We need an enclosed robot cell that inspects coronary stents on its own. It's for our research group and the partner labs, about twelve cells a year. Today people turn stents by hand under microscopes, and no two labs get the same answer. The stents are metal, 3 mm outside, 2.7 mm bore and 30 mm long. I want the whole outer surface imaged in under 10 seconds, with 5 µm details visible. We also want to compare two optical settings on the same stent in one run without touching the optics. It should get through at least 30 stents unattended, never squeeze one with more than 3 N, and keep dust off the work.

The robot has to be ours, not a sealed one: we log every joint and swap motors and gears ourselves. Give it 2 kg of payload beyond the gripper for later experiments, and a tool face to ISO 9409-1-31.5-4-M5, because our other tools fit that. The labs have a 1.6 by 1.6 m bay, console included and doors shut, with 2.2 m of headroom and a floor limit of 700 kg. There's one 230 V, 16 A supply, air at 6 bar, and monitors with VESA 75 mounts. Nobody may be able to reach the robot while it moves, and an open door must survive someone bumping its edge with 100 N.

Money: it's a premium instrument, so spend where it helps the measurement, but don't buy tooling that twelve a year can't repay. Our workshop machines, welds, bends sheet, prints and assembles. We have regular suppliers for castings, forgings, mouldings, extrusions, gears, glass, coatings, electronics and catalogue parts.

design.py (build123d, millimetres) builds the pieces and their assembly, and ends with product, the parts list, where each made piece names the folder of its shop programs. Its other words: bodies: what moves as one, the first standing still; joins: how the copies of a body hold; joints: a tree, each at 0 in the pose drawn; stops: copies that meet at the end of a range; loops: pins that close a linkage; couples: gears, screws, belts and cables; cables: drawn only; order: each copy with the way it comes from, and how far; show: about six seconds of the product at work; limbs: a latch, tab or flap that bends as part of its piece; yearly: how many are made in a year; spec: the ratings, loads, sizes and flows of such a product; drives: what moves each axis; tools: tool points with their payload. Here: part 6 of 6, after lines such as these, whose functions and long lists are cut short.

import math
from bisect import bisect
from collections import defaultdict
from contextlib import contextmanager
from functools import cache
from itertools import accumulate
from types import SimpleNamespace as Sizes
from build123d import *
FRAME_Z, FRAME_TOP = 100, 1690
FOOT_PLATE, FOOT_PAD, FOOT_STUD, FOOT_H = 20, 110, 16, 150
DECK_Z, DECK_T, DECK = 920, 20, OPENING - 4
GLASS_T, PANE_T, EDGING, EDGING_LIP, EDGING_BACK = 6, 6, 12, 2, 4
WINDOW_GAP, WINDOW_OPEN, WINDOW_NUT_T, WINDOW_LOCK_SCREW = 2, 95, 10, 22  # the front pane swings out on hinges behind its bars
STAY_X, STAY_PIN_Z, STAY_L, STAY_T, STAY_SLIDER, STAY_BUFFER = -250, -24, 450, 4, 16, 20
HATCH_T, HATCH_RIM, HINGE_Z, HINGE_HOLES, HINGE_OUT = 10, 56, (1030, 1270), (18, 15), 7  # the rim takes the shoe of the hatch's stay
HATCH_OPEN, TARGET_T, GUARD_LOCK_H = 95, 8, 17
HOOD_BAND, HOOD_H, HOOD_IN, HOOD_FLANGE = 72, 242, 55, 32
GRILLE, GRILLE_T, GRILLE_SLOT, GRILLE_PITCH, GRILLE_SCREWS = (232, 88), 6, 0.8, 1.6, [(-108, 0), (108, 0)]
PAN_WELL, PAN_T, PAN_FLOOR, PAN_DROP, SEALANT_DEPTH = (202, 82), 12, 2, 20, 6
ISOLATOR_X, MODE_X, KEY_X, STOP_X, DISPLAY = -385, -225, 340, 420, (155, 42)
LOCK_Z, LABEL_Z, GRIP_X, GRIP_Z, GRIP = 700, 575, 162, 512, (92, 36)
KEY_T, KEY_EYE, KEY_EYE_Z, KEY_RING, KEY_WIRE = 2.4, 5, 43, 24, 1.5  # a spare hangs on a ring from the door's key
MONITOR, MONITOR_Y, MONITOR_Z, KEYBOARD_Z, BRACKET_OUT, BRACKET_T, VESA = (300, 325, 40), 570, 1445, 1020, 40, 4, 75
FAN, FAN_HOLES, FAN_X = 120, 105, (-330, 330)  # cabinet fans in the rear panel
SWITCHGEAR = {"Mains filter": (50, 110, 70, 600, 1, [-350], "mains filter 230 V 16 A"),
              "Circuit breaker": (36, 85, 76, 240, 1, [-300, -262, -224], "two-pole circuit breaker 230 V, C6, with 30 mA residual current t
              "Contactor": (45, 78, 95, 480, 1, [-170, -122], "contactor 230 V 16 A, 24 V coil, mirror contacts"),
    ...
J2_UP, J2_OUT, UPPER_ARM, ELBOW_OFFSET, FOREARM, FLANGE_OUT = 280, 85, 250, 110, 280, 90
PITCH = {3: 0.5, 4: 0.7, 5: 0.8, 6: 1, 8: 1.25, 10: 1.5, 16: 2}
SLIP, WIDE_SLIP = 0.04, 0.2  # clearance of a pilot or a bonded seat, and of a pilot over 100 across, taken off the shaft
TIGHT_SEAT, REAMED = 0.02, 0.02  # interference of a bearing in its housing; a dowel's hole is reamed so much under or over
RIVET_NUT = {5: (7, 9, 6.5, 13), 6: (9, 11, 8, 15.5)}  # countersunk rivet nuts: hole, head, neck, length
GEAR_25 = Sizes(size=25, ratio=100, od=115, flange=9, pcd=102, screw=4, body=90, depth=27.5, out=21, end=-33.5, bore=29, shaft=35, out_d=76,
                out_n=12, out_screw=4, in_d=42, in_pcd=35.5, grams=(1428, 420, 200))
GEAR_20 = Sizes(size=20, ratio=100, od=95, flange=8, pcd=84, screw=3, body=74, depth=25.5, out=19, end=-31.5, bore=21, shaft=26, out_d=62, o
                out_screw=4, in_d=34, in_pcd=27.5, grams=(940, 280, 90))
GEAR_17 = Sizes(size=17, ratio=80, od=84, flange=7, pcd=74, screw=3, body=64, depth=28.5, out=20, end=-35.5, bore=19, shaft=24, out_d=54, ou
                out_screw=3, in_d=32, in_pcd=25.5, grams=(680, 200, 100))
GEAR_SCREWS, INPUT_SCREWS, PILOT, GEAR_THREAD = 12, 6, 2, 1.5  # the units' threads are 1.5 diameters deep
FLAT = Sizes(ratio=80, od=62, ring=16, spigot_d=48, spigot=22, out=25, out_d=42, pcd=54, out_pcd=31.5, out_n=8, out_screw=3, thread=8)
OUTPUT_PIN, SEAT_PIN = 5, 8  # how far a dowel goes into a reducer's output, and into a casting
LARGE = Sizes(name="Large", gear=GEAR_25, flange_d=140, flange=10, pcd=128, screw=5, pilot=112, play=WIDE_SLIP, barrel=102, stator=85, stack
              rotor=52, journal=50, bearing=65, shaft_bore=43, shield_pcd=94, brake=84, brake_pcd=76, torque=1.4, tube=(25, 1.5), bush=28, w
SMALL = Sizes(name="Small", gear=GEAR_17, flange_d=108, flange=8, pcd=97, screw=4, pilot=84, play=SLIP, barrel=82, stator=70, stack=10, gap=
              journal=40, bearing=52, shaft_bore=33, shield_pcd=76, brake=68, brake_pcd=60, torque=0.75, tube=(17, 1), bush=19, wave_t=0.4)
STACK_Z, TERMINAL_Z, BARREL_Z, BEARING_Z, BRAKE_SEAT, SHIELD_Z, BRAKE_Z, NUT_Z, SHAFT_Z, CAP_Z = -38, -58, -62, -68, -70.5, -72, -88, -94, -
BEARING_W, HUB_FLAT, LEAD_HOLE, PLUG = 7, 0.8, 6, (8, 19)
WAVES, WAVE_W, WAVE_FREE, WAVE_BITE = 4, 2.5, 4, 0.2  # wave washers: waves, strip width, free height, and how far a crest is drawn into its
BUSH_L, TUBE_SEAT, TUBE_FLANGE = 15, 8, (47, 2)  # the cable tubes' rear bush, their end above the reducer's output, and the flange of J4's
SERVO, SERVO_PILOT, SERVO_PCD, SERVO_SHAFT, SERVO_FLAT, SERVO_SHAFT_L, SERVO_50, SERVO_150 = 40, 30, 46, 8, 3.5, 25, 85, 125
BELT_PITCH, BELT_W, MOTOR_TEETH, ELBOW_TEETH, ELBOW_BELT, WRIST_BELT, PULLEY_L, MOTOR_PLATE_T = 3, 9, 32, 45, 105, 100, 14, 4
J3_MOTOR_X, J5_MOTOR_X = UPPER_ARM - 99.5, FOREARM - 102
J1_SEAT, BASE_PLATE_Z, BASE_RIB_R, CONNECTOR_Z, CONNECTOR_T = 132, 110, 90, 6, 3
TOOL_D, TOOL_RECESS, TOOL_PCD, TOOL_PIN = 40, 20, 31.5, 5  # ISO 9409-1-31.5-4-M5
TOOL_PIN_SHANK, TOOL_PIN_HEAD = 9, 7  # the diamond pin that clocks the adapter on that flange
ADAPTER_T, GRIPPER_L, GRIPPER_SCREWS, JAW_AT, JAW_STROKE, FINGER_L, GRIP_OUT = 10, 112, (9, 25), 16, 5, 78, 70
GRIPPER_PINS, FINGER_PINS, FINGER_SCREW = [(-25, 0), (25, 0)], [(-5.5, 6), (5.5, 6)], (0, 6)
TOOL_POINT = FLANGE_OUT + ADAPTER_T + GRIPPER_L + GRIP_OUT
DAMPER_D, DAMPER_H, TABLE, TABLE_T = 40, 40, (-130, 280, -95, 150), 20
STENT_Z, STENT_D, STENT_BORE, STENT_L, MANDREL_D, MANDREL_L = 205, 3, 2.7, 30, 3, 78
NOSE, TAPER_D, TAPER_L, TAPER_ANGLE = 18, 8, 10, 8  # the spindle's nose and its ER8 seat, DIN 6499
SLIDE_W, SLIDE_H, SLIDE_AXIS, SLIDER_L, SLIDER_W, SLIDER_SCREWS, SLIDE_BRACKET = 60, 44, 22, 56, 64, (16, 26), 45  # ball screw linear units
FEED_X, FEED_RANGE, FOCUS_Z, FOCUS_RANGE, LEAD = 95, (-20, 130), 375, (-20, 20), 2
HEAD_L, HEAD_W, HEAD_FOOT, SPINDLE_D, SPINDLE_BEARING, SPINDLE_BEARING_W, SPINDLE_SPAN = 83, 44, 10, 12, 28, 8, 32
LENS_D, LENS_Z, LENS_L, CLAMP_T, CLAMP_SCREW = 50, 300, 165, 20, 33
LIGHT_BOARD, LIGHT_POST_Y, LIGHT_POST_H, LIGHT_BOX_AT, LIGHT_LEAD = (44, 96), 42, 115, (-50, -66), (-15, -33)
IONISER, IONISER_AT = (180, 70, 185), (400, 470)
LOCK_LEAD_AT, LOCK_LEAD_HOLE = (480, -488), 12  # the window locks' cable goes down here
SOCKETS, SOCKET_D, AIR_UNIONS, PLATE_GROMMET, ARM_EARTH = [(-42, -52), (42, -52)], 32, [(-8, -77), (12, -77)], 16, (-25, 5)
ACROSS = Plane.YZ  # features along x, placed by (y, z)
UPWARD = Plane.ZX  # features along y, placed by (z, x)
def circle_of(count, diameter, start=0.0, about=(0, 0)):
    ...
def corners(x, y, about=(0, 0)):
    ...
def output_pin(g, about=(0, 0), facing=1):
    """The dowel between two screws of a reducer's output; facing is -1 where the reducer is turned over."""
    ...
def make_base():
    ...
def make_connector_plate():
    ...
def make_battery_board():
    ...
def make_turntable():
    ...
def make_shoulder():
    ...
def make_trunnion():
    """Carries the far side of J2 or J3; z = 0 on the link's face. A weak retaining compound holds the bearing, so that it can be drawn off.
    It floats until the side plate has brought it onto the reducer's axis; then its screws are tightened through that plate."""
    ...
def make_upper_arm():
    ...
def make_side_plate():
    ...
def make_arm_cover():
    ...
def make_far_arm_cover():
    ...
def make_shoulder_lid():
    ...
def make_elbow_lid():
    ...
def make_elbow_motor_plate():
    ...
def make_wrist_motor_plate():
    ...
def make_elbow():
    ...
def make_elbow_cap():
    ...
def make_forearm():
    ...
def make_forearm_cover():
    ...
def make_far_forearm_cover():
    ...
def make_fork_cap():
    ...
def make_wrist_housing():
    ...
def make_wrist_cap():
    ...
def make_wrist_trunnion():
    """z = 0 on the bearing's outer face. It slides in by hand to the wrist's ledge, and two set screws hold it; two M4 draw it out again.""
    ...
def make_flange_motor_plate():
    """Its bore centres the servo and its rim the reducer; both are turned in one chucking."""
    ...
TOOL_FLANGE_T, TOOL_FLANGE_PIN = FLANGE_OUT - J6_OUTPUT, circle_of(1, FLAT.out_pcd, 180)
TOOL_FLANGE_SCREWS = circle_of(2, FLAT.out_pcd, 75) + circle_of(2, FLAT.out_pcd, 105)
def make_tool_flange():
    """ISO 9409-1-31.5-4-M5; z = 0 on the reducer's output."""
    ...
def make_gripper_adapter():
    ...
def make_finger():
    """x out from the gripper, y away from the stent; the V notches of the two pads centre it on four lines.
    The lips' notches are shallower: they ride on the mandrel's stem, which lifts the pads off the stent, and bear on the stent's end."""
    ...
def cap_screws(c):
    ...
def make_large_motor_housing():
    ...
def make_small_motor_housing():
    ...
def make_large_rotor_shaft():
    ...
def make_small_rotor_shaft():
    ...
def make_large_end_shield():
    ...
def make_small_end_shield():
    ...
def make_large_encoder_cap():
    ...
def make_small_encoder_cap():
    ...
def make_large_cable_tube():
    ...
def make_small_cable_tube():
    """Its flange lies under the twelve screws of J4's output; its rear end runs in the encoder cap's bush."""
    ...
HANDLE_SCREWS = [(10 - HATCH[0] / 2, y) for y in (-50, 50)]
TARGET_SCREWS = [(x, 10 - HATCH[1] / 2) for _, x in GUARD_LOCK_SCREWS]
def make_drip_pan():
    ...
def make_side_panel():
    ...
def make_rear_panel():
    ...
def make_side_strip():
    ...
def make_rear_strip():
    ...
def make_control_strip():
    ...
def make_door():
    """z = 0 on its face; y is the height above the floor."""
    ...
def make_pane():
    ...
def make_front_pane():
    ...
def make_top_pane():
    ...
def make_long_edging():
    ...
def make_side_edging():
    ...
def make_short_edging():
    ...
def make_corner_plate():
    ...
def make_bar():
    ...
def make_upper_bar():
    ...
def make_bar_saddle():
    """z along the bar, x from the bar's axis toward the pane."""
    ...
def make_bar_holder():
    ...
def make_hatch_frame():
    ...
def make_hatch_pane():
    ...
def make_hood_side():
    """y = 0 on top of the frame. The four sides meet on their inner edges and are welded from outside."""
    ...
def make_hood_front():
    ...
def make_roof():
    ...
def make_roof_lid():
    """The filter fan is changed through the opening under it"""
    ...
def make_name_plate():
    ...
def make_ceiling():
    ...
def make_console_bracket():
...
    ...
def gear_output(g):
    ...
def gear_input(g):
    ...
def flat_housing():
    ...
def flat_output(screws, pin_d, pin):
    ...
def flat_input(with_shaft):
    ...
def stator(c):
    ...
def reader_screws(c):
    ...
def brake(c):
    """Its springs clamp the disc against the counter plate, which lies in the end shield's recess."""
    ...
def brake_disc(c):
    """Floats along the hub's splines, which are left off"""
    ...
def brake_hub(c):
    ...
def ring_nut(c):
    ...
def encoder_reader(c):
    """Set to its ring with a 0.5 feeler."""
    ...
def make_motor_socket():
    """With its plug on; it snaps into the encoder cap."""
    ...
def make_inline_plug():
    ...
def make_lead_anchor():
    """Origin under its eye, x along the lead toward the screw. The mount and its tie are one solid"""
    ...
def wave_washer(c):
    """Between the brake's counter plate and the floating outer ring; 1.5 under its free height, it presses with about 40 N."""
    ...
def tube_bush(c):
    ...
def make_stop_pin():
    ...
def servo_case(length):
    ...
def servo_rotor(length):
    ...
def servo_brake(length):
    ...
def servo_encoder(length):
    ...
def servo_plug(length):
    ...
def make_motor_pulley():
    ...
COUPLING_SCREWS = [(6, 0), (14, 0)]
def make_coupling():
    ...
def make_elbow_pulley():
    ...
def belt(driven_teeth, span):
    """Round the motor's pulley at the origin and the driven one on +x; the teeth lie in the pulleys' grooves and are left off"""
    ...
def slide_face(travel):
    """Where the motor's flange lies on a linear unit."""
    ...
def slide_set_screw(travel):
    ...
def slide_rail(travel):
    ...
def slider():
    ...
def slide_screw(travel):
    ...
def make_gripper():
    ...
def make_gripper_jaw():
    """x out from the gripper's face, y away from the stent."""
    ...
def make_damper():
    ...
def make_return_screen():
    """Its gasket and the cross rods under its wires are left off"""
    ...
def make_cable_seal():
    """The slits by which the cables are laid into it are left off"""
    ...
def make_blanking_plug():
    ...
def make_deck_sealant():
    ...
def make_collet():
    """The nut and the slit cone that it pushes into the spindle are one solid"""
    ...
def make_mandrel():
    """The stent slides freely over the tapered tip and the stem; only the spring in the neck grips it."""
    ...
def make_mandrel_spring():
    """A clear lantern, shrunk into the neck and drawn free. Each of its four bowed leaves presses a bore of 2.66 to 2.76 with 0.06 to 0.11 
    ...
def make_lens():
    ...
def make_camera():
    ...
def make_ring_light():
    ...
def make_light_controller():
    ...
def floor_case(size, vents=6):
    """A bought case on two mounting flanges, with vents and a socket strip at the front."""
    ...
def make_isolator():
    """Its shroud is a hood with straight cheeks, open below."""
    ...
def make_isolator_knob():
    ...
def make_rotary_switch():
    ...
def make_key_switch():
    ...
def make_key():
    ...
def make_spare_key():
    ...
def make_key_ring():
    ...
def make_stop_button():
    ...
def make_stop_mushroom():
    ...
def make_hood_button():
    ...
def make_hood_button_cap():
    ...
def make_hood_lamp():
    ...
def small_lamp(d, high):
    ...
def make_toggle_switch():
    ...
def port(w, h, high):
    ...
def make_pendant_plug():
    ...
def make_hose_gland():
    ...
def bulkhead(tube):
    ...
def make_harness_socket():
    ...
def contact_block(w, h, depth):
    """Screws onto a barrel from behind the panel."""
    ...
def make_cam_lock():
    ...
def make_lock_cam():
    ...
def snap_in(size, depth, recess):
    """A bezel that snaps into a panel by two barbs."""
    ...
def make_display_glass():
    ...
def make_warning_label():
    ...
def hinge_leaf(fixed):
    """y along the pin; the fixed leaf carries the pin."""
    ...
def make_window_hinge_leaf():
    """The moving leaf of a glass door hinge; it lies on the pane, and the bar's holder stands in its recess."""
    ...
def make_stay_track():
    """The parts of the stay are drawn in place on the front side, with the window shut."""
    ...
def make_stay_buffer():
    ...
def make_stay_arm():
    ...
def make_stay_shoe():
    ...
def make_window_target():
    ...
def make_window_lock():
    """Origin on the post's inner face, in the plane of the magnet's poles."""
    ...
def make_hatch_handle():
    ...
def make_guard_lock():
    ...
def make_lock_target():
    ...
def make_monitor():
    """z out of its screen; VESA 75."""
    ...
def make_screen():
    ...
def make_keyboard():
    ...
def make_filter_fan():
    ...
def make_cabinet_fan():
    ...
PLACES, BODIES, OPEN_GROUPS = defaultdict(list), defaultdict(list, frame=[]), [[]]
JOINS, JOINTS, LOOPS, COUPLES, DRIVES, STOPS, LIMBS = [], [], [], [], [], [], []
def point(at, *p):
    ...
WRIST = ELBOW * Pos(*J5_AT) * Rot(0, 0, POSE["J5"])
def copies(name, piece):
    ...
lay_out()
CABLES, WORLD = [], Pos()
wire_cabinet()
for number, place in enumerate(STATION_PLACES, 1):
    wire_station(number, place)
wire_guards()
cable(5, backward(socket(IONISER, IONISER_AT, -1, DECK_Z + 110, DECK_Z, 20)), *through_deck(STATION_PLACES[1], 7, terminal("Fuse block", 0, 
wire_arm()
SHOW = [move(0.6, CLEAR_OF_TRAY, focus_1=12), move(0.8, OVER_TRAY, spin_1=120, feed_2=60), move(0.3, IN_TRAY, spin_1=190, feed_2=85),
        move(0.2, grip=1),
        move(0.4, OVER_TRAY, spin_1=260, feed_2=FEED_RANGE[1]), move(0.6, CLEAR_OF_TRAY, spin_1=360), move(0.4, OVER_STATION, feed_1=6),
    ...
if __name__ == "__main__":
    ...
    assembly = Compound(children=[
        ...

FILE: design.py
        *copies("Return screen", make_return_screen()),  # Return screen
        *copies("Pan post", standoff(5, 8, PAN_DROP, 8)),  # Pan post
        *copies("Drip pan", make_drip_pan()),  # Drip pan
        *copies("Cable seal", make_cable_seal()),  # Cable seal
        *copies("Blanking plug", make_blanking_plug()),  # Blanking plug
        *copies("Lock lead grommet", grommet(LOCK_LEAD_HOLE, 5, DECK_T)),  # Lock lead grommet
        *copies("Deck sealant", make_deck_sealant()),  # Deck sealant
        *copies("Stand leg", make_stand_leg()),  # Stand leg
        *copies("Stand post", make_stand_post()),  # Stand post
        *copies("Lower shelf", make_lower_shelf()),  # Lower shelf
        *copies("Tray", make_tray()),  # Tray
        *copies("Upper shelf", make_upper_shelf()),  # Upper shelf
        *copies("Reject bin", make_reject_bin()),  # Reject bin
        *copies("Ioniser", floor_case(IONISER, 12)),  # Ioniser
        *copies("Damper", make_damper()),  # Damper
        *copies("Station table", make_station_table()),  # Station table
        *copies("Column", make_column()),  # Column
        *copies("Feed rail", slide_rail(FEED_RANGE)),  # Feed rail
        *copies("Feed slider", slider()),  # Feed slider
        *copies("Feed screw", slide_screw(FEED_RANGE)),  # Feed screw
        *copies("Servo 50 W stator", servo_case(SERVO_50)),  # Servo 50 W stator
        *copies("Servo 50 W rotor", servo_rotor(SERVO_50)),  # Servo 50 W rotor
        *copies("Servo 50 W brake", servo_brake(SERVO_50)),  # Servo 50 W brake
        *copies("Servo 50 W encoder", servo_encoder(SERVO_50)),  # Servo 50 W encoder
        *copies("Light controller", make_light_controller()),  # Light controller
        *copies("Light post", standoff(4, 8, LIGHT_POST_H, 8)),  # Light post
        *copies("Light board", make_light_board()),  # Light board
        *copies("Light spacer", ring(4.3, 8, 0, 6)),  # Light spacer
        *copies("Diffuser", make_diffuser()),  # Diffuser
        *copies("Spindle head", make_spindle_head()),  # Spindle head
        *copies("Bearing 12 outer ring", bearing_ring(SPINDLE_D, SPINDLE_BEARING, SPINDLE_BEARING_W, outer=True)),  # Bearing 12 outer ring
        *copies("Bearing 12 inner ring", bearing_ring(SPINDLE_D, SPINDLE_BEARING, SPINDLE_BEARING_W, outer=False)),  # Bearing 12 inner ring
        *copies("Bearing spacer", make_bearing_spacer()),  # Bearing spacer
        *copies("Inner spacer", make_inner_spacer()),  # Inner spacer
        *copies("Spindle", make_spindle()),  # Spindle
        *copies("Spindle nut", nut(SPINDLE_D, 18, 6)),  # Spindle nut
        *copies("Coupling", make_coupling()),  # Coupling
        *copies("Collet", make_collet()),  # Collet
        *copies("Mandrel", make_mandrel()),  # Mandrel
        *copies("Mandrel spring", make_mandrel_spring()),  # Mandrel spring
        *copies("Stent", ring(STENT_BORE, STENT_D, -STENT_L / 2, STENT_L / 2)),  # Stent
        *copies("Light shade", make_light_shade()),  # Light shade
        *copies("Focus rail", slide_rail(FOCUS_RANGE)),  # Focus rail
        *copies("Focus slider", slider()),  # Focus slider
        *copies("Focus screw", slide_screw(FOCUS_RANGE)),  # Focus screw
        *copies("Lens clamp", make_lens_clamp()),  # Lens clamp
        *copies("Lens", make_lens()),  # Lens
        *copies("Lens cap", make_lens_cap()),  # Lens cap
        *copies("Camera", make_camera()),  # Camera
        *copies("Ring light", make_ring_light()),  # Ring light
        *copies("Base", make_base()),  # Base
        *copies("Large motor housing", make_large_motor_housing()),  # Large motor housing
        *copies("Large motor stator", stator(LARGE)),  # Large motor stator
        *copies("Reducer 25 housing", gear_housing(GEAR_25)),  # Reducer 25 housing
        *copies("Reducer 25 output", gear_output(GEAR_25)),  # Reducer 25 output
        *copies("Reducer 25 input", gear_input(GEAR_25)),  # Reducer 25 input
        *copies("Large rotor shaft", make_large_rotor_shaft()),  # Large rotor shaft
        *copies("Large motor rotor", ring(LARGE.rotor, LARGE.gap - 1.2, STACK_Z - LARGE.stack, STACK_Z)),  # Large motor rotor
        *copies("Bearing 50 outer ring", bearing_ring(LARGE.journal, LARGE.bearing, BEARING_W, outer=True)),  # Bearing 50 outer ring
        *copies("Bearing 50 inner ring", bearing_ring(LARGE.journal, LARGE.bearing, BEARING_W, outer=False)),  # Bearing 50 inner ring
        *copies("Large end shield", make_large_end_shield()),  # Large end shield
        *copies("Large wave washer", wave_washer(LARGE)),  # Large wave washer
        *copies("Large brake", brake(LARGE)),  # Large brake
        *copies("Large brake disc", brake_disc(LARGE)),  # Large brake disc
        *copies("Large brake hub", brake_hub(LARGE)),  # Large brake hub
        *copies("Large encoder ring", ring(LARGE.journal, LARGE.journal + 8, NUT_Z, BRAKE_Z)),  # Large encoder ring
        *copies("Large encoder reader", encoder_reader(LARGE)),  # Large encoder reader
        *copies("Large ring nut", ring_nut(LARGE)),  # Large ring nut
        *copies("Large encoder cap", make_large_encoder_cap()),  # Large encoder cap
        *copies("Large tube bush", tube_bush(LARGE)),  # Large tube bush
        *copies("Motor socket", make_motor_socket()),  # Motor socket
        *copies("Lead bush", ring(LEAD_HOLE - 1.5, LEAD_HOLE - SLIP, 0, BARREL_Z + 3 - BRAKE_SEAT)),  # Lead bush
        *copies("Turntable", make_turntable()),  # Turntable
        *copies("Stop pin", make_stop_pin()),  # Stop pin
        *copies("Large cable tube", make_large_cable_tube()),  # Large cable tube
        *copies("Shoulder", make_shoulder()),  # Shoulder
        *copies("Connector plate", make_connector_plate()),  # Connector plate
        *copies("Plate grommet", grommet(PLATE_GROMMET, 12, CONNECTOR_T)),  # Plate grommet
        *copies("Air union", bulkhead(4)),  # Air union
        *copies("Harness socket", make_harness_socket()),  # Harness socket
        *copies("Panel nut M32", nut(SOCKET_D, 36, 5)),  # Panel nut M32
        *copies("Board standoff", standoff(3, 5.5, 8, 4)),  # Board standoff
        *copies("Battery board", make_battery_board()),  # Battery board
        *copies("Trunnion", make_trunnion()),  # Trunnion
        *copies("Upper arm", make_upper_arm()),  # Upper arm
        *copies("Reducer 20 housing", gear_housing(GEAR_20)),  # Reducer 20 housing
        *copies("Reducer 20 output", gear_output(GEAR_20)),  # Reducer 20 output
        *copies("Reducer 20 input", gear_input(GEAR_20)),  # Reducer 20 input
        *copies("Elbow pulley", make_elbow_pulley()),  # Elbow pulley
        *copies("Elbow motor plate", make_elbow_motor_plate()),  # Elbow motor plate
        *copies("Servo 150 W stator", servo_case(SERVO_150)),  # Servo 150 W stator
        *copies("Servo 150 W rotor", servo_rotor(SERVO_150)),  # Servo 150 W rotor
        *copies("Servo 150 W brake", servo_brake(SERVO_150)),  # Servo 150 W brake
        *copies("Servo 150 W encoder", servo_encoder(SERVO_150)),  # Servo 150 W encoder
        *copies("Servo 150 W plug", servo_plug(SERVO_150)),  # Servo 150 W plug
        *copies("Motor pulley", make_motor_pulley()),  # Motor pulley
        *copies("Elbow belt", belt(ELBOW_TEETH, UPPER_ARM - J3_MOTOR_X)),  # Elbow belt
        *copies("Elbow", make_elbow()),  # Elbow
        *copies("Side plate", make_side_plate()),  # Side plate
        *copies("Small motor housing", make_small_motor_housing()),  # Small motor housing
        *copies("Small motor stator", stator(SMALL)),  # Small motor stator
        *copies("Reducer 17 housing", gear_housing(GEAR_17)),  # Reducer 17 housing
        *copies("Reducer 17 output", gear_output(GEAR_17)),  # Reducer 17 output
        *copies("Reducer 17 input", gear_input(GEAR_17)),  # Reducer 17 input
        *copies("Small rotor shaft", make_small_rotor_shaft()),  # Small rotor shaft
        *copies("Small motor rotor", ring(SMALL.rotor, SMALL.gap - 1.2, STACK_Z - SMALL.stack, STACK_Z)),  # Small motor rotor
        *copies("Bearing 40 outer ring", bearing_ring(SMALL.journal, SMALL.bearing, BEARING_W, outer=True)),  # Bearing 40 outer ring
        *copies("Bearing 40 inner ring", bearing_ring(SMALL.journal, SMALL.bearing, BEARING_W, outer=False)),  # Bearing 40 inner ring
        *copies("Small end shield", make_small_end_shield()),  # Small end shield
        *copies("Small wave washer", wave_washer(SMALL)),  # Small wave washer
        *copies("Small brake", brake(SMALL)),  # Small brake
        *copies("Small brake disc", brake_disc(SMALL)),  # Small brake disc
        *copies("Small brake hub", brake_hub(SMALL)),  # Small brake hub
        *copies("Small encoder ring", ring(SMALL.journal, SMALL.journal + 8, NUT_Z, BRAKE_Z)),  # Small encoder ring
        *copies("Small encoder reader", encoder_reader(SMALL)),  # Small encoder reader
        *copies("Small ring nut", ring_nut(SMALL)),  # Small ring nut
        *copies("Small encoder cap", make_small_encoder_cap()),  # Small encoder cap
        *copies("Small tube bush", tube_bush(SMALL)),  # Small tube bush
        *copies("Forearm", make_forearm()),  # Forearm
        *copies("Small cable tube", make_small_cable_tube()),  # Small cable tube
        *copies("Fork cap", make_fork_cap()),  # Fork cap
        *copies("Hose gland", make_hose_gland()),  # Hose gland
        *copies("Wrist housing", make_wrist_housing()),  # Wrist housing
        *copies("Wrist cap", make_wrist_cap()),  # Wrist cap
        *copies("Bend reducer housing", flat_housing()),  # Bend reducer housing
        *copies("Bend reducer output", flat_output(circle_of(FLAT.out_n, FLAT.out_pcd), FLAT.out_screw - REAMED, output_pin(FLAT))),  # Bend reducer output
        *copies("Bend reducer input", flat_input(with_shaft=True)),  # Bend reducer input
        *copies("Wrist trunnion", make_wrist_trunnion()),  # Wrist trunnion
        *copies("Wrist motor plate", make_wrist_motor_plate()),  # Wrist motor plate
        *copies("Servo 50 W plug", servo_plug(SERVO_50)),  # Servo 50 W plug
        *copies("Inline plug", make_inline_plug()),  # Inline plug
        *copies("Lead anchor", make_lead_anchor()),  # Lead anchor
        *copies("Wrist belt", belt(MOTOR_TEETH, FOREARM - J5_MOTOR_X)),  # Wrist belt
        *copies("Flange motor plate", make_flange_motor_plate()),  # Flange motor plate
        *copies("Flange reducer housing", flat_housing()),  # Flange reducer housing
        *copies("Flange reducer output", flat_output(TOOL_FLANGE_SCREWS, TOOL_PIN + REAMED, TOOL_FLANGE_PIN)),  # Flange reducer output
        *copies("Flange reducer input", flat_input(with_shaft=False)),  # Flange reducer input
        *copies("Tool flange", make_tool_flange()),  # Tool flange
        *copies("Gripper adapter", make_gripper_adapter()),  # Gripper adapter
        *copies("Gripper", make_gripper()),  # Gripper
        *copies("Gripper jaw", make_gripper_jaw()),  # Gripper jaw
        *copies("Finger", make_finger()),  # Finger
        *copies("Arm cover", make_arm_cover()),  # Arm cover
        *copies("Far arm cover", make_far_arm_cover()),  # Far arm cover
        *copies("Forearm cover", make_forearm_cover()),  # Forearm cover
        *copies("Far forearm cover", make_far_forearm_cover()),  # Far forearm cover
        *copies("Shoulder lid", make_shoulder_lid()),  # Shoulder lid
        *copies("Elbow lid", make_elbow_lid()),  # Elbow lid
        *copies("Elbow cap", make_elbow_cap()),  # Elbow cap
        *copies("Ceiling", make_ceiling()),  # Ceiling
        *copies("Ceiling nut", clinch_nut(5)),  # Ceiling nut
        *copies("Filter fan", make_filter_fan()),  # Filter fan
        *copies("Hood front", make_hood_front()),  # Hood front
        *copies("Hood side", make_hood_side()),  # Hood side
        *copies("Roof", make_roof()),  # Roof
        *copies("Roof lid", make_roof_lid()),  # Roof lid
        *copies("Hood nut", clinch_nut(6)),  # Hood nut
        *copies("Earth stud", make_earth_stud()),  # Earth stud
        *copies("Earth nut", nut(5, 8, 4.7)),  # Earth nut
        *copies("Hood button", make_hood_button()),  # Hood button
        *copies("Hood button cap", make_hood_button_cap()),  # Hood button cap
        *copies("Hood button contacts", contact_block(30, 36, 45)),  # Hood button contacts
        *copies("Rotary switch", make_rotary_switch()),  # Rotary switch
        *copies("Rotary switch contacts", contact_block(30, 36, 45)),  # Rotary switch contacts
        *copies("Toggle switch", make_toggle_switch()),  # Toggle switch
        *copies("Amber lamp", small_lamp(18, 16)),  # Amber lamp
        *copies("Hood lamp", make_hood_lamp()),  # Hood lamp
        *copies("Name plate", make_name_plate()),  # Name plate
        *copies("Control strip", make_control_strip()),  # Control strip
        *copies("Isolator", make_isolator()),  # Isolator
        *copies("Isolator knob", make_isolator_knob()),  # Isolator knob
        *copies("Isolator contacts", contact_block(50, 50, 60)),  # Isolator contacts
        *copies("Key switch", make_key_switch()),  # Key switch
        *copies("Key", make_key()),  # Key
        *copies("Spare key", make_spare_key()),  # Spare key
        *copies("Key ring", make_key_ring()),  # Key ring
        *copies("Key switch contacts", contact_block(30, 36, 45)),  # Key switch contacts
        *copies("Stop button", make_stop_button()),  # Stop button
        *copies("Stop mushroom", make_stop_mushroom()),  # Stop mushroom
        *copies("Stop button contacts", contact_block(30, 36, 45)),  # Stop button contacts
        *copies("Display", snap_in(DISPLAY, 30, 2.5)),  # Display
        *copies("Display glass", make_display_glass()),  # Display glass
        *copies("Door", make_door()),  # Door
        *copies("Door grip", snap_in(GRIP, 16, 16)),  # Door grip
        *copies("Warning label", make_warning_label()),  # Warning label
        *copies("Door lamp", small_lamp(15, 3)),  # Door lamp
        *copies("USB port", port(34, 24, 4)),  # USB port
        *copies("Network port", port(34, 36, 6)),  # Network port
        *copies("Pendant plug", make_pendant_plug()),  # Pendant plug
        *copies("Cam lock", make_cam_lock()),  # Cam lock
        *copies("Lock cam", make_lock_cam()),  # Lock cam
        *copies("Side strip", make_side_strip()),  # Side strip
        *copies("Rear strip", make_rear_strip()),  # Rear strip
        *copies("Push button", make_hood_button()),  # Push button
        *copies("Push button cap", make_hood_button_cap()),  # Push button cap
        *copies("Push button contacts", contact_block(30, 36, 45)),  # Push button contacts
        *copies("Side panel", make_side_panel()),  # Side panel
        *copies("Rear panel", make_rear_panel()),  # Rear panel
        *copies("Cabinet fan", make_cabinet_fan()),  # Cabinet fan
        *copies("Pane", make_pane()),  # Pane
        *copies("Long edging", make_long_edging()),  # Long edging
        *copies("Side edging", make_side_edging()),  # Side edging
        *copies("Corner plate", make_corner_plate()),  # Corner plate
        *copies("Bar", make_bar()),  # Bar
        *copies("Upper bar", make_upper_bar()),  # Upper bar

        *copies("Bar saddle", make_bar_saddle()),  # Bar saddle
        *copies("Bar holder", make_bar_holder()),  # Bar holder
        *copies("Front pane", make_front_pane()),  # Front pane
        *copies("Window hinge fixed leaf", hinge_leaf(fixed=True)),  # Window hinge fixed leaf
        *copies("Window hinge moving leaf", make_window_hinge_leaf()),  # Window hinge moving leaf
        *copies("Glass nut", ring(6, 26, 0, WINDOW_NUT_T)),  # Glass nut
        *copies("Window target", make_window_target()),  # Window target
        *copies("Window lock", make_window_lock()),  # Window lock
        *copies("Stay track", make_stay_track()),  # Stay track
        *copies("Stay buffer", make_stay_buffer()),  # Stay buffer
        *copies("Stay arm", make_stay_arm()),  # Stay arm
        *copies("Stay shoe", make_stay_shoe()),  # Stay shoe
        *copies("Top pane", make_top_pane()),  # Top pane
        *copies("Short edging", make_short_edging()),  # Short edging
        *copies("Guard lock", make_guard_lock()),  # Guard lock
        *copies("Hatch frame", make_hatch_frame()),  # Hatch frame
        *copies("Hatch pane", make_hatch_pane()),  # Hatch pane
        *copies("Lock target", make_lock_target()),  # Lock target
        *copies("Hatch handle", make_hatch_handle()),  # Hatch handle
        *copies("Hinge fixed leaf", hinge_leaf(fixed=True)),  # Hinge fixed leaf
        *copies("Hinge moving leaf", hinge_leaf(fixed=False)),  # Hinge moving leaf
        *copies("Console bracket", make_console_bracket()),  # Console bracket
        *copies("Monitor", make_monitor()),  # Monitor
        *copies("Screen", make_screen()),  # Screen
        *copies("Keyboard tray", make_keyboard_tray()),  # Keyboard tray
        *copies("Keyboard", make_keyboard()),  # Keyboard
        *copies("Button screw M3x8", make_button_screw(3, 8)),  # Button screw M3x8
        *copies("Button screw M4x6", make_button_screw(4, 6)),  # Button screw M4x6
        *copies("Button screw M4x8", make_button_screw(4, 8)),  # Button screw M4x8
        *copies("Button screw M4x10", make_button_screw(4, 10)),  # Button screw M4x10
        *copies("Button screw M4x12", make_button_screw(4, 12)),  # Button screw M4x12
        *copies("Button screw M5x8", make_button_screw(5, 8)),  # Button screw M5x8
        *copies("Button screw M5x16", make_button_screw(5, 16)),  # Button screw M5x16
        *copies("Button screw M5x20", make_button_screw(5, 20)),  # Button screw M5x20
        *copies("Button screw M6x16", make_button_screw(6, 16)),  # Button screw M6x16
        *copies("Button screw M6x20", make_button_screw(6, 20)),  # Button screw M6x20
        *copies("Dowel 3x10", make_dowel(3, 10)),  # Dowel 3x10
        *copies("Dowel 4x10", make_dowel(4, 10)),  # Dowel 4x10
        *copies("Dowel 4x16", make_dowel(4, 16)),  # Dowel 4x16
        *copies("Dowel 5x10", make_dowel(5, 10)),  # Dowel 5x10
        *copies("Dowel 5x16", make_dowel(5, 16)),  # Dowel 5x16
        *copies("Dowel 6x24", make_dowel(6, 24)),  # Dowel 6x24
        *copies("Dowel 8x16", make_dowel(8, 16)),  # Dowel 8x16
        *copies("Diamond pin 3x10", make_diamond_pin(3, OUTPUT_PIN, OUTPUT_PIN)),  # Diamond pin 3x10
        *copies("Diamond pin 4x10", make_diamond_pin(4, OUTPUT_PIN, OUTPUT_PIN)),  # Diamond pin 4x10
        *copies("Diamond pin 5x16", make_diamond_pin(TOOL_PIN, TOOL_PIN_SHANK, TOOL_PIN_HEAD)),  # Diamond pin 5x16
        *copies("Lid screw 2.9x9.5", make_lid_screw()),  # Lid screw 2.9x9.5
        *copies("Panel screw M10x12", make_button_screw(10, 12)),  # Panel screw M10x12
        *copies("Screw M3x6", make_cap_screw(3, 6)),  # Screw M3x6
        *copies("Screw M3x8", make_cap_screw(3, 8)),  # Screw M3x8
        *copies("Screw M3x10", make_cap_screw(3, 10)),  # Screw M3x10
        *copies("Screw M3x12", make_cap_screw(3, 12)),  # Screw M3x12
        *copies("Screw M3x14", make_cap_screw(3, 14)),  # Screw M3x14
        *copies("Screw M3x16", make_cap_screw(3, 16)),  # Screw M3x16
        *copies("Screw M3x20", make_cap_screw(3, 20)),  # Screw M3x20
        *copies("Screw M3x25", make_cap_screw(3, 25)),  # Screw M3x25
        *copies("Screw M3x35", make_cap_screw(3, 35)),  # Screw M3x35
        *copies("Screw M4x12", make_cap_screw(4, 12)),  # Screw M4x12
        *copies("Screw M4x16", make_cap_screw(4, 16)),  # Screw M4x16
        *copies("Screw M4x20", make_cap_screw(4, 20)),  # Screw M4x20
        *copies("Screw M4x25", make_cap_screw(4, 25)),  # Screw M4x25
        *copies("Screw M5x8", make_cap_screw(5, 8)),  # Screw M5x8
        *copies("Screw M5x12", make_cap_screw(5, 12)),  # Screw M5x12
        *copies("Screw M5x16", make_cap_screw(5, 16)),  # Screw M5x16
        *copies("Screw M5x30", make_cap_screw(5, 30)),  # Screw M5x30
        *copies("Screw M5x50", make_cap_screw(5, 50)),  # Screw M5x50
        *copies("Screw M6x10", make_cap_screw(6, 10)),  # Screw M6x10
        *copies("Screw M6x16", make_cap_screw(6, 16)),  # Screw M6x16
        *copies("Screw M6x20", make_cap_screw(6, 20)),  # Screw M6x20
        *copies("Screw M6x25", make_cap_screw(6, 25)),  # Screw M6x25
        *copies("Screw M6x35", make_cap_screw(6, 35)),  # Screw M6x35
        *copies("Screw M6x70", make_cap_screw(6, 70)),  # Screw M6x70
        *copies("Screw M8x30", make_cap_screw(8, 30)),  # Screw M8x30
        *copies("Set screw M3x5", make_set_screw(3, 5)),  # Set screw M3x5
        *copies("Set screw M3x8", make_set_screw(3, 8)),  # Set screw M3x8
        *copies("Set screw M4x12", make_set_screw(4, 12)),  # Set screw M4x12
        *copies("Set screw M4x20", make_set_screw(4, 20)),  # Set screw M4x20
        *copies("Sunk screw M5x20", make_sunk_screw(5, 20)),  # Sunk screw M5x20
    ])

# ---------------------------------------------------------------- product
WHITE, CREAM = "#efe9ee paint", "#ecdfb4 paint"
STEEL, SHEET, ALUMINIUM, CAST, STAINLESS = "mild steel S235", "steel DC01", "aluminium 6061-T6", "aluminium A356", "stainless steel 304"


def made(material, finish, *names):
    return {name: {"folder": name.lower().replace(" ", "_"), "material": material, "finish": finish} for name in names}


def bought(what, material, finish, grams, **words):
    return {"bought": what, "material": material, "finish": finish, "grams": grams, **words}


def tapped(d, points, z0, z1, on=Plane.XY, pitch=None, male=False):
    return [{"male": male, "d": d, "pitch": pitch or PITCH[d], "from": list(on.from_local_coords((*p, z0))), "to": list(on.from_local_coords((*p, z1)))}
            for p in points]


def device(what, finish, grams, barrel=22):
    return bought(what, "PA6", finish, grams, threads=tapped(barrel, [(0, 0)], 0, -15, pitch=1 if barrel == 12 else 1.5, male=True))


def reducer_pieces(g):
    what = f"strain wave reducer, hollow unit size {g.size} with crossed roller bearing and lip seals, {g.ratio} to 1"
    return {f"Reducer {g.size} housing": bought(what, "alloy steel", "grey steel", g.grams[0]),
            f"Reducer {g.size} output": bought(what, "bearing steel", "bright steel", g.grams[1],
                threads=tapped(g.out_screw, circle_of(g.out_n, g.out_pcd), g.out, g.out - GEAR_THREAD * g.out_screw)),
            f"Reducer {g.size} input": bought(what, "alloy steel", "bright steel", g.grams[2],
                threads=tapped(3, circle_of(INPUT_SCREWS, g.in_pcd), g.end, g.end + GEAR_THREAD * 3))}


def flat_pieces(name, kind, screws):
    what = f"strain wave reducer, flat unit size 17 with crossed roller bearing and {kind}, {FLAT.ratio} to 1"
    return {f"{name} reducer housing": bought(what, "alloy steel", "grey steel", 250), f"{name} reducer input": bought(what, "alloy steel", "bright steel", 60),
            f"{name} reducer output": bought(what, "bearing steel", "bright steel", 100,
                threads=tapped(3, screws, FLAT.out, FLAT.out - FLAT.thread))}


def cartridge_pieces(c, grams):
    motor = f"frameless torque motor {c.stator} x {c.stack}, 200 V, {c.torque} N m"
    holding = f"hollow spring-applied brake 24 V, {c.torque} N m, with counter plate and splined hub of {c.journal} mm D bore"
    encoder = f"absolute multi-turn ring encoder 18 bit, 5 V with 3.6 V backup input, bore {c.journal}"
    return {f"{c.name} motor stator": bought(motor, "laminated steel and copper", "copper", grams[0]),
            f"{c.name} motor rotor": bought(motor, "steel with magnets", "nickel", grams[1]),
            f"{c.name} brake": bought(holding, "steel", "blackened steel", grams[2],
                                      threads=tapped(3, reader_screws(c) + cap_screws(c), BRAKE_Z, BRAKE_Z + 7)),
            f"{c.name} brake disc": bought(holding, "steel", "bright steel", grams[3]),
            f"{c.name} brake hub": bought(holding, "steel", "bright steel", grams[4]),
            f"{c.name} ring nut": bought(f"thin slotted ring nut M{c.journal - 2} x 1", "steel", "blackened steel", grams[5],
                                         threads=tapped(c.journal - 2, [(0, 0)], NUT_Z, NUT_Z - 5, pitch=1)),
            f"{c.name} wave washer": bought(f"wave washer for a {c.bearing} mm bearing, {c.wave_t} thick, free height {WAVE_FREE}, 40 N", "spring steel",
                                            "blackened steel", grams[6], flexible=True),
            f"{c.name} tube bush": bought(f"polymer plain bush {c.tube[0]} x {c.bush} x {BUSH_L}", "PA6", "dark grey plastic", grams[7]),
            f"{c.name} encoder ring": bought(encoder, "steel", "dark grey plastic", 25),
            f"{c.name} encoder reader": bought(encoder, "FR4, potted", "green plastic", 6)}


def servo_pieces(watts, grams):
    what = f"AC servo motor 200 V {watts} W, 40 mm flange, with 24 V brake and 17 bit absolute encoder"
    return {f"Servo {watts} W stator": bought(what, "aluminium, steel and copper", "black paint", grams[0]),
            f"Servo {watts} W rotor": bought(what, "steel", "bright steel", grams[1]), f"Servo {watts} W plug": bought(what, "PBT", "black plastic", 5),
            f"Servo {watts} W brake": bought(what, "steel", "grey steel", 170), f"Servo {watts} W encoder": bought(what, "PBT", "#7a1f1f plastic", 40)}


def slide_pieces(name, travel, grams):
    what, face = f"ball screw linear unit 60 wide with coupling, buffers and home switch, lead {LEAD}, stroke {travel[1] - travel[0]}", slide_face(travel)
    return {f"{name} rail": bought(what, "bearing steel", "grey steel", grams[0],
                                   threads=tapped(4, circle_of(2, SERVO_PCD, 135, (0, SLIDE_AXIS)), face, face + 9, ACROSS)),
            f"{name} slider": bought(what, "bearing steel", "bright steel", 480, threads=tapped(4, corners(*SLIDER_SCREWS), SLIDE_H, SLIDE_H - 10)),
            f"{name} screw": bought(what, "bearing steel", "bright steel", grams[1],
                                    threads=tapped(3, slide_set_screw(travel), SLIDE_AXIS + 9.5, SLIDE_AXIS + SERVO_SHAFT / 2))}


def bearing_pieces(bore, what, grams):
    return {f"Bearing {bore} {part} ring": bought(what, "bearing steel", "ground steel", grams / 2) for part in ("outer", "inner")}


def standard_screws():
    standards = {"Screw": "ISO4762", "Set screw": "ISO4026", "Button screw": "ISO7380", "Panel screw": "ISO7380", "Sunk screw": "ISO10642",
                 "Lid screw": "TAPPING", "Dowel": "ISO2338"}
    return {name: {"bought": f"{standards[kind]} {size}", **({"finish": "blackened steel"} if kind in ("Panel screw", "Lid screw") else {})}
            for name in PLACES for kind, _, size in [name.rpartition(" ")] if kind in standards}


ISOLATOR, STOP = "lockable rotary isolator 230 V 25 A, two poles and an earth terminal", "emergency stop button 22 mm, twist release, 2 NC, 24 V"
KEY_SWITCH, LOCK = "key switch 22 mm, 24 V", "cam lock 22 mm, double-D barrel"
SELECTOR, BUTTON = "rotary selector switch 22 mm with plate, 24 V", "lit push button 22 mm, 24 V"
GRIPPER = "parallel gripper with double-acting air cylinder and position sensor, 6 bar, 30 N, stroke 2 x 5"
GUARD_LOCK, GLASS = "magnetic guard lock 500 N with 15 N catch and two safety contacts, 24 V 8 W", f"toughened glass {GLASS_T} mm to EN 12150-1, drilled"
WINDOW_HINGE, PUSH_BUTTON = "torque hinge for a glass door, 30 kg, 2 N m", "lit push button 22 mm, blue, 24 V"
HINGE, FOOT_UNIT, MONITOR_UNIT = "torque hinge 50 x 56, 2 N m", "levelling foot M16 with 110 mm pad", "LCD monitor 15 inch, 24 V 20 W"
MANDREL = f"ground sapphire stent mandrel {MANDREL_D} x {MANDREL_L} with lantern spring, for a bore of {STENT_BORE}"
STAY = f"overhead door stay with slide track and buffered end stop, arm {STAY_L}"
BLOCK_THREAD = tapped(22, [(0, 0)], 0, -15, pitch=1.5)
PIECES = {
    **made(STEEL, WHITE, "Post", "Monitor post", "Hinge post", "Foot plate", "Bottom rail", "Middle rail", "Door head", "Door sill", "Sill", "Hatch sill",
           "Top rail", "Deck bearer", "Deck pad", "Panel lug", "Strip lug", "Door keeper", "Gusset", "Floor", "Lock post", "Transom", "Door hook",
           "Window head"),
    **made(STEEL, "#8f8468 paint", "Upright"), **made(STEEL, "#3a3a3e paint", "Console bracket"),
    **made(STEEL, "zinc steel", "Connector plate"),
    **made(SHEET, WHITE, "Side panel", "Rear panel", "Side strip", "Control strip", "Door", "Hood side", "Hood front", "Roof", "Ceiling", "Roof lid",
           "Rear strip"),
    **made(SHEET, "#6b5660 paint", "Keyboard tray"),
    **made("galvanised steel DX51D", "zinc steel", "Backplate"), **made("aluminium 5052-H32", "#77746c anodised aluminium", "Light shade"),
    **made(STAINLESS, "stainless steel", "Corner plate", "Bar", "Upper bar", "Reject bin", "Stand post"),
    **made("stainless steel 303", "stainless steel", "Spindle", "Bearing spacer", "Inner spacer"),
    **made("PC", "clear", "Hatch pane"), **made("rubber EPDM", "black rubber", "Long edging", "Side edging", "Short edging"),
    **made("acrylic", "#f6f1f6 plastic", "Name plate"), **made("acrylic", "#d23cf0 plastic", "Diffuser"),
    **made("acetal (POM)", "#e8d9b8 plastic", "Tray", "Finger"),
    **made(CAST, CREAM, "Base", "Shoulder", "Upper arm", "Elbow"),
    **made(ALUMINIUM, CREAM, "Side plate", "Forearm", "Wrist housing", "Shoulder lid", "Elbow lid"),
    **made("resin", CREAM, "Arm cover", "Far arm cover", "Elbow cap", "Forearm cover", "Far forearm cover", "Fork cap", "Wrist cap"),
    **made("ABS", "black plastic", "Large encoder cap", "Small encoder cap"),
    **made(ALUMINIUM, "aluminium", "Turntable", "Trunnion", "Wrist trunnion", "Flange motor plate", "Gripper adapter", "Large motor housing",
           "Small motor housing", "Large end shield", "Small end shield", "Large cable tube", "Small cable tube", "Elbow motor plate", "Wrist motor plate",
           "Bar holder", "Station table", "Column", "Spindle head", "Stand leg", "Upper shelf", "Lower shelf", "Tool flange", "Bar saddle", "Drip pan"),
    **made(ALUMINIUM, "#7d7f78 anodised aluminium", "Deck"), **made(ALUMINIUM, "black anodised aluminium", "Hatch frame", "Lens clamp", "Lens cap"),
    **made("steel C45", "steel", "Large rotor shaft", "Small rotor shaft"), **made("FR4", "green", "Battery board", "Light board"),
    **standard_screws(), **reducer_pieces(GEAR_25), **reducer_pieces(GEAR_20), **reducer_pieces(GEAR_17),
    **flat_pieces("Bend", "input shaft", circle_of(FLAT.out_n, FLAT.out_pcd)), **flat_pieces("Flange", "Oldham hub of 8 mm D bore", TOOL_FLANGE_SCREWS),
    **cartridge_pieces(LARGE, (290, 88, 330, 35, 64, 24, 1.9, 2.2)), **cartridge_pieces(SMALL, (190, 43, 230, 20, 52, 20, 1.2, 1)),
    **servo_pieces(50, (220, 70)), **servo_pieces(150, (470, 150)),
    **slide_pieces("Feed", FEED_RANGE, (1500, 190)), **slide_pieces("Focus", FOCUS_RANGE, (950, 120)),
    **bearing_pieces(50, "sealed thin section ball bearing 50 x 65 x 7", 52), **bearing_pieces(40, "sealed thin section ball bearing 40 x 52 x 7", 33),
    **bearing_pieces(12, "angular contact ball bearing 7001, 12 x 28 x 8, of a pair matched for light preload", 22),
    **{name: bought(what, "PC-ABS V0", "#c9ccce plastic", grams) for name, (_, _, _, grams, _, _, what) in SWITCHGEAR.items()},
    "Motor pulley": bought(f"timing pulley HTD 3M, {MOTOR_TEETH} teeth, bore 8", "aluminium", "aluminium", 24,
                           threads=tapped(3, [(PULLEY_L / 2, 0)], 14, SERVO_SHAFT / 2, UPWARD)),
    "Elbow pulley": bought(f"timing pulley HTD 3M, {ELBOW_TEETH} teeth, flange mounting", "aluminium", "aluminium", 26),
    "Elbow belt": bought(f"timing belt HTD 3M, 9 wide, {ELBOW_BELT} teeth", "rubber", "black rubber", 7, flexible=True),
    "Wrist belt": bought(f"timing belt HTD 3M, 9 wide, {WRIST_BELT} teeth", "rubber", "black rubber", 6, flexible=True),
    "Gripper": bought(GRIPPER, "aluminium", "#d9b77a anodised aluminium", 420),
    "Gripper jaw": bought(GRIPPER, "steel", "bright steel", 25, threads=tapped(3, [FINGER_SCREW], JAW_AT + 4, JAW_AT - 5, UPWARD)),
    **{f"Diamond pin {d}x{length}": bought(f"diamond locating pin {d} x {length}, shank m6, head f7, hardened and ground", "tool steel", "ground steel", grams)
       for d, length, grams in ((3, 10, 0.45), (4, 10, 0.8), (5, 16, 2))},
    "Hose gland": bought("conduit gland M12 x 1.5", "PA6", "black plastic", 6, threads=tapped(12, [(0, 0)], 0, -8, pitch=1.5, male=True)),
    "Harness socket": device("keyed circular socket M32 with its plug, 41 poles, 250 V 7.5 A", "nickel", 120, SOCKET_D),
    "Motor socket": bought("keyed twelve-pole snap-in socket with its latching plug, 3 mm pitch, 250 V 5 A", "PA6", "black plastic", 5),
    "Lead bush": bought("insulating cable bush 4.5 x 6 x 11.5", "PA6", "white plastic", 0.2),
    "Inline plug": bought("keyed twelve-pole plug and socket, latching, 3 mm pitch, 250 V 5 A", "PA6", "black plastic", 5),
    "Lead anchor": bought("screw-down cable tie mount for M4, with its tie", "PA6", "white plastic", 0.5),
    "Air union": device("bulkhead push-in union, 4 mm", "nickel", 16, 12),
    "Stop pin": bought("steel stop pin 14 x 18 with polyurethane sleeve and M10 stud", "steel", "black plastic", 17,
                       threads=tapped(10, [(0, 0)], 0, -9, male=True)),
    "Board standoff": bought("hexagon standoff M3 x 8, male and female", "brass", "nickel", 2,
                             threads=tapped(3, [(0, 0)], 0, -4, male=True) + tapped(3, [(0, 0)], 8, 1)),
    "Light post": bought(f"hexagon standoff M4 x {LIGHT_POST_H}, male and female", "stainless steel", "stainless steel", 45,
                         threads=tapped(4, [(0, 0)], 0, -8, male=True) + tapped(4, [(0, 0)], LIGHT_POST_H, LIGHT_POST_H - 12)),
    "Light spacer": bought("spacer sleeve 4.3 x 8 x 6", "PA6", "black plastic", 0.3),
    "Damper": bought("rubber vibration mount 40 x 40, M8 male and female", "steel and rubber", "black rubber", 95,
                     threads=tapped(8, [(0, 0)], 0, -15, male=True) + tapped(8, [(0, 0)], DAMPER_H, DAMPER_H - 12)),
    "Spindle nut": {"bought": "ISO4035 M12x1"}, "Foot nut": {"bought": "ISO4035 M16"}, "Hood nut": {"bought": "CLINCH M6"},
    "Ceiling nut": {"bought": "CLINCH M5"},
    "Backplate nut": {"bought": "CLINCH M4"},
    **{f"Rivet nut M{d}": bought(f"blind rivet nut M{d}, countersunk head, sheet 1.5-4, steel", "zinc steel", "zinc steel", grams,
                                 threads=tapped(d, [(0, 0)], -RIVET_NUT[d][2], -RIVET_NUT[d][3]))
       for d, grams in ((5, 1.7), (6, 3.5))},
    "Earth stud": {"bought": "STUD M5x10"}, "Earth nut": {"bought": "ISO4032 M5"},
    "Lock washer": bought("spring lock washer M5, DIN 127 B, 5.1 x 9.2 x 1.2", "spring steel", "zinc steel", 0.4),
    "Post grommet": bought("quick-fit rubber grommet for a 25 mm hole, 25 x 19, 3 mm panel", "rubber", "black rubber", 3, flexible=True),
    "Plate grommet": bought("quick-fit rubber grommet for a 16 mm hole, 16 x 12, 3 mm panel", "rubber", "black rubber", 1.4, flexible=True),
    "Cable seal": bought("split multi-cable grommet for a 40 mm hole, nine ports, IP54", "rubber", "black rubber", 32, flexible=True),
    "Lock lead grommet": bought("long rubber grommet for a 12 mm hole, 12 x 5, IP54", "rubber", "black rubber", 3, flexible=True),
    "Blanking plug": bought("blanking plug for a 5 mm cable port", "PA6", "grey plastic", 0.4),
    "Return screen": bought(f"wedge wire screen with {GRILLE_SLOT} mm slots, in a gasketed frame {GRILLE[0]} x {GRILLE[1]}", "stainless steel",
                            "stainless steel", 490),
    "Pan post": bought(f"hexagon standoff M5 x {PAN_DROP}, male and female", "stainless steel", "stainless steel", 8,
                       threads=tapped(5, [(0, 0)], 0, -8, male=True) + tapped(5, [(0, 0)], PAN_DROP, PAN_DROP - 15)),
    "Deck sealant": bought("polyurethane sealant for clean rooms", "polyurethane rubber", "grey rubber", 65),
    "Coupling": bought("beam coupling 19 x 20, bores 8", "aluminium", "aluminium", 12, threads=tapped(3, COUPLING_SCREWS, 9.5, SERVO_SHAFT / 2, UPWARD)),
    "Collet": bought("ER8 collet with mini nut M10 x 0.75", "spring steel", "blackened steel", 8, threads=tapped(10, [(0, 0)], -10, -NOSE - 1, pitch=0.75)),
    "Mandrel": bought(MANDREL, "glass", "clear", 1.7), "Mandrel spring": bought(MANDREL, "PET", "clear", 0.01, flexible=True),
    "Stent": bought(f"stent {STENT_D} x {STENT_L}", "stainless steel", "stainless steel", 0.03, prop=True),
    "Lens": bought("telecentric lens 3.3 x, M42", "aluminium and glass", "black anodised aluminium", 650,
                   threads=tapped(42, [(0, 0)], LENS_L, LENS_L + 5, pitch=1, male=True)),
    "Camera": bought("line-scan camera 4096 pixels of 5 um, 24 V 8 W, M42", "aluminium", "#4a3a44 anodised aluminium", 280,
                     threads=tapped(42, [(0, 0)], 0, 8, pitch=1)),
    "Ring light": bought("LED ring light 100 mm with clamp, 24 V 6 W", "aluminium", "black anodised aluminium", 190),
    "Light controller": bought("two-channel LED controller 24 V 1 A", "aluminium", "#2c2f78 paint", 220, threads=tapped(4, LIGHT_BOX_SCREWS, 0, 9)),
    "Ioniser": bought("ionising blower 24 V 12 W", "steel", "#7d8fa8 paint", 1600),
    "Arm controller": bought("six-axis arm controller 230 V 1200 W, with 200 V drivers, brake outputs, safe torque off and safety-rated axis and zone limits",
                             "steel", "#b9bcc0 paint", 21000),
    "Computer": bought("industrial computer with frame grabber, 230 V 300 W", "steel", "black paint", 12000),
    "Filter fan": bought("filter fan unit 600 x 600 with H14 filter, 230 V 90 W", "aluminium", "aluminium", 16000),
    "Cabinet fan": bought("fan 120 x 38, 24 V 6 W", "PBT", "black plastic", 280, threads=tapped(4, corners(FAN_HOLES / 2, FAN_HOLES / 2), 0, -12)),
    "Top hat rail": bought("top hat rail 35 x 7.5, EN 60715", "steel", "zinc steel", 260),
    "Air unit": bought("lockable air valve with filter regulator and pressure switch, 10 bar", "aluminium", "#d8d8d4 paint", 520),
    "Valve block": bought("block of four 5/2 solenoid valves, 24 V 1 W", "aluminium", "#d8d8d4 paint", 430),
    "Mains gland": device("cable gland M22 with strain relief", "grey plastic", 14), "Air inlet": device("bulkhead push-in fitting, 8 mm", "nickel", 20, 12),
    "Earth lug": bought("ring terminal M5 for the 2.5 mm2 earth wire", "copper", "tin", 2.5),
    "Panel nut M22": bought("panel nut M22 x 1.5", "brass", "nickel", 8, threads=tapped(22, [(0, 0)], 0, 5, pitch=1.5)),
    "Panel nut M32": bought("panel nut M32 x 1.5", "brass", "nickel", 14, threads=tapped(SOCKET_D, [(0, 0)], 0, 5, pitch=1.5)),
    "Panel nut M12": bought("panel nut M12 x 1", "brass", "nickel", 2, threads=tapped(12, [(0, 0)], 0, 3, pitch=1)),
    **{name + " contacts": bought(what, "PA6", "grey plastic", 32, threads=BLOCK_THREAD)
       for name, what in (("Rotary switch", SELECTOR), ("Key switch", KEY_SWITCH), ("Stop button", STOP), ("Hood button", BUTTON),
                          ("Push button", PUSH_BUTTON))},
    "Isolator": device(ISOLATOR, "#f0c010 plastic", 70), "Isolator knob": bought(ISOLATOR, "PA6", "#e0281a plastic", 25),
    "Isolator contacts": bought(ISOLATOR, "PA6", "grey plastic", 130, threads=BLOCK_THREAD),
    "Rotary switch": device(SELECTOR, "black plastic", 60),
    "Key switch": device(KEY_SWITCH, "black plastic", 40), "Key": bought(KEY_SWITCH, "brass", "nickel", 12),
    "Spare key": bought("flat cylinder key", "brass", "nickel", 11), "Key ring": bought(f"split key ring {KEY_RING} x {KEY_WIRE}", "spring steel", "nickel", 1),
    "Stop button": device(STOP, "#241a1e plastic", 35), "Stop mushroom": bought(STOP, "PA6", "#e0141e plastic", 15),
    "Hood button": device(BUTTON, "black plastic", 20), "Hood button cap": bought(BUTTON, "PC", "#d8281a plastic", 3),
    "Push button": device(PUSH_BUTTON, "black plastic", 20), "Push button cap": bought(PUSH_BUTTON, "PC", "#2a56c8 plastic", 3),
    "Hood lamp": device("signal lamp 22 mm, 24 V", "#14201c plastic", 18), "Amber lamp": device("pilot lamp 12 mm, amber, 24 V", "#f06a14 plastic", 6, 12),
    "Door lamp": device("pilot lamp 12 mm, 24 V", "#55505c plastic", 5, 12),
    "Toggle switch": device("toggle switch 12 mm, 24 V", "#4a4a52 plastic", 14, 12),
    "USB port": device("USB panel socket 22 mm", "#4a48a0 plastic", 18), "Network port": device("RJ45 panel socket 22 mm", "#4a4458 plastic", 24),
    "Pendant plug": device("pendant socket 22 mm with bridging plug", "#e8e0d4 plastic", 50),
    "Cam lock": device(LOCK, "blackened steel", 60), "Lock cam": bought(LOCK, "steel", "zinc steel", 25),
    "Display": bought("text display 2 x 20, snap-in, 24 V 1 W", "ABS", "black plastic", 110),
    "Display glass": bought("text display 2 x 20, snap-in, 24 V 1 W", "glass", "#4d6a1e plastic", 20),
    "Door grip": bought("recessed grip, snap-in, 92 x 36", "ABS", "black plastic", 18),
    "Warning label": bought("self-adhesive warning label 100 x 56", "PVC", "#d8a80c plastic", 3),
    "Hinge fixed leaf": bought(HINGE, "zinc", "black paint", 55), "Hinge moving leaf": bought(HINGE, "zinc", "black paint", 45),
    "Hatch handle": bought("bridge handle, 100 mm centres", "aluminium", "black anodised aluminium", 80,
                           threads=tapped(5, [(0, y) for _, y in HANDLE_SCREWS], 0, 12)),
    "Pane": bought(f"{GLASS}, 1092 x 667", "glass", "clear", 10920), "Top pane": bought(f"{GLASS}, 1092 x 187", "glass", "clear", 3060),
    "Front pane": bought(f"{GLASS}, 1088 x 663", "glass", "clear", 10810),
    "Window hinge fixed leaf": bought(WINDOW_HINGE, "stainless steel", "#efe9ee paint", 65),
    "Window hinge moving leaf": bought(WINDOW_HINGE, "stainless steel", "stainless steel", 115),
    "Stay track": bought(STAY, "aluminium", "aluminium", 500), "Stay buffer": bought(STAY, "polyurethane rubber", "black rubber", 3),
    "Stay arm": bought(STAY, "stainless steel", "stainless steel", 280), "Stay shoe": bought(STAY, "stainless steel", "stainless steel", 50),
    "Glass nut": bought("back disc 26 x 10 for a glass fitting, M6", "stainless steel", "stainless steel", 40, threads=tapped(6, [(0, 0)], WINDOW_NUT_T, 0)),
    "Window lock": bought(f"compact {GUARD_LOCK}", "PA6", "grey plastic", 300),
    "Window target": bought("coded steel target for the compact guard lock, M6", "steel", "nickel", 85, threads=tapped(6, [(0, 0)], WINDOW_NUT_T, 0)),
    "Guard lock": bought(GUARD_LOCK, "PA6", "#c0281e plastic", 380),
    "Lock target": bought("coded steel target plate for the magnetic guard lock", "steel", "nickel", 135,
                          threads=tapped(5, TARGET_SCREWS, -HATCH_T, -HATCH_T - TARGET_T)),
    "Monitor": bought(MONITOR_UNIT, "ABS", "#1c1a24 plastic", 2600, threads=tapped(4, corners(VESA / 2, VESA / 2), 0, 9)),
    "Screen": bought(MONITOR_UNIT, "glass", "#6fa8a8 plastic", 500),
    "Keyboard": bought("compact USB keyboard", "ABS", "#23232c plastic", 450, threads=tapped(4, KEYBOARD_SCREWS, 0, 9)),
    "Levelling foot": bought(FOOT_UNIT, "PA6-GF30", "black plastic", 190),
    "Foot stud": bought(FOOT_UNIT, "steel", "zinc steel", 230, threads=tapped(FOOT_STUD, [(0, 0)], 36, FOOT_H, male=True)),
}

product = {
    "name": "Automatic stent inspection cell",
    "yearly": 12,
    "pieces": PIECES,
    "bodies": dict(BODIES),
    "joins": JOINS,
    "joints": JOINTS,
    "loops": LOOPS,
    "stops": STOPS,
    "limbs": LIMBS,
    "couples": COUPLES,
    "drives": DRIVES,
    "tools": [{"on": "Gripper-1", "at": point(WRIST, TOOL_POINT, 0, 0),
               "payload_kg": 2}],  # the arm's rating; these fingers are for stents, which weigh under a gram
    "cables": CABLES,
    "order": OPEN_GROUPS[0],
    "show": SHOW,
    "spec": {"grams": 590000, "size": [None, None, FRAME_TOP + HOOD_H], "volts": 230, "watts": 2880,
             "mates": [["Tool flange-1", "PCD 31.5"], ["Console bracket-1", "VESA 75"]]},
}
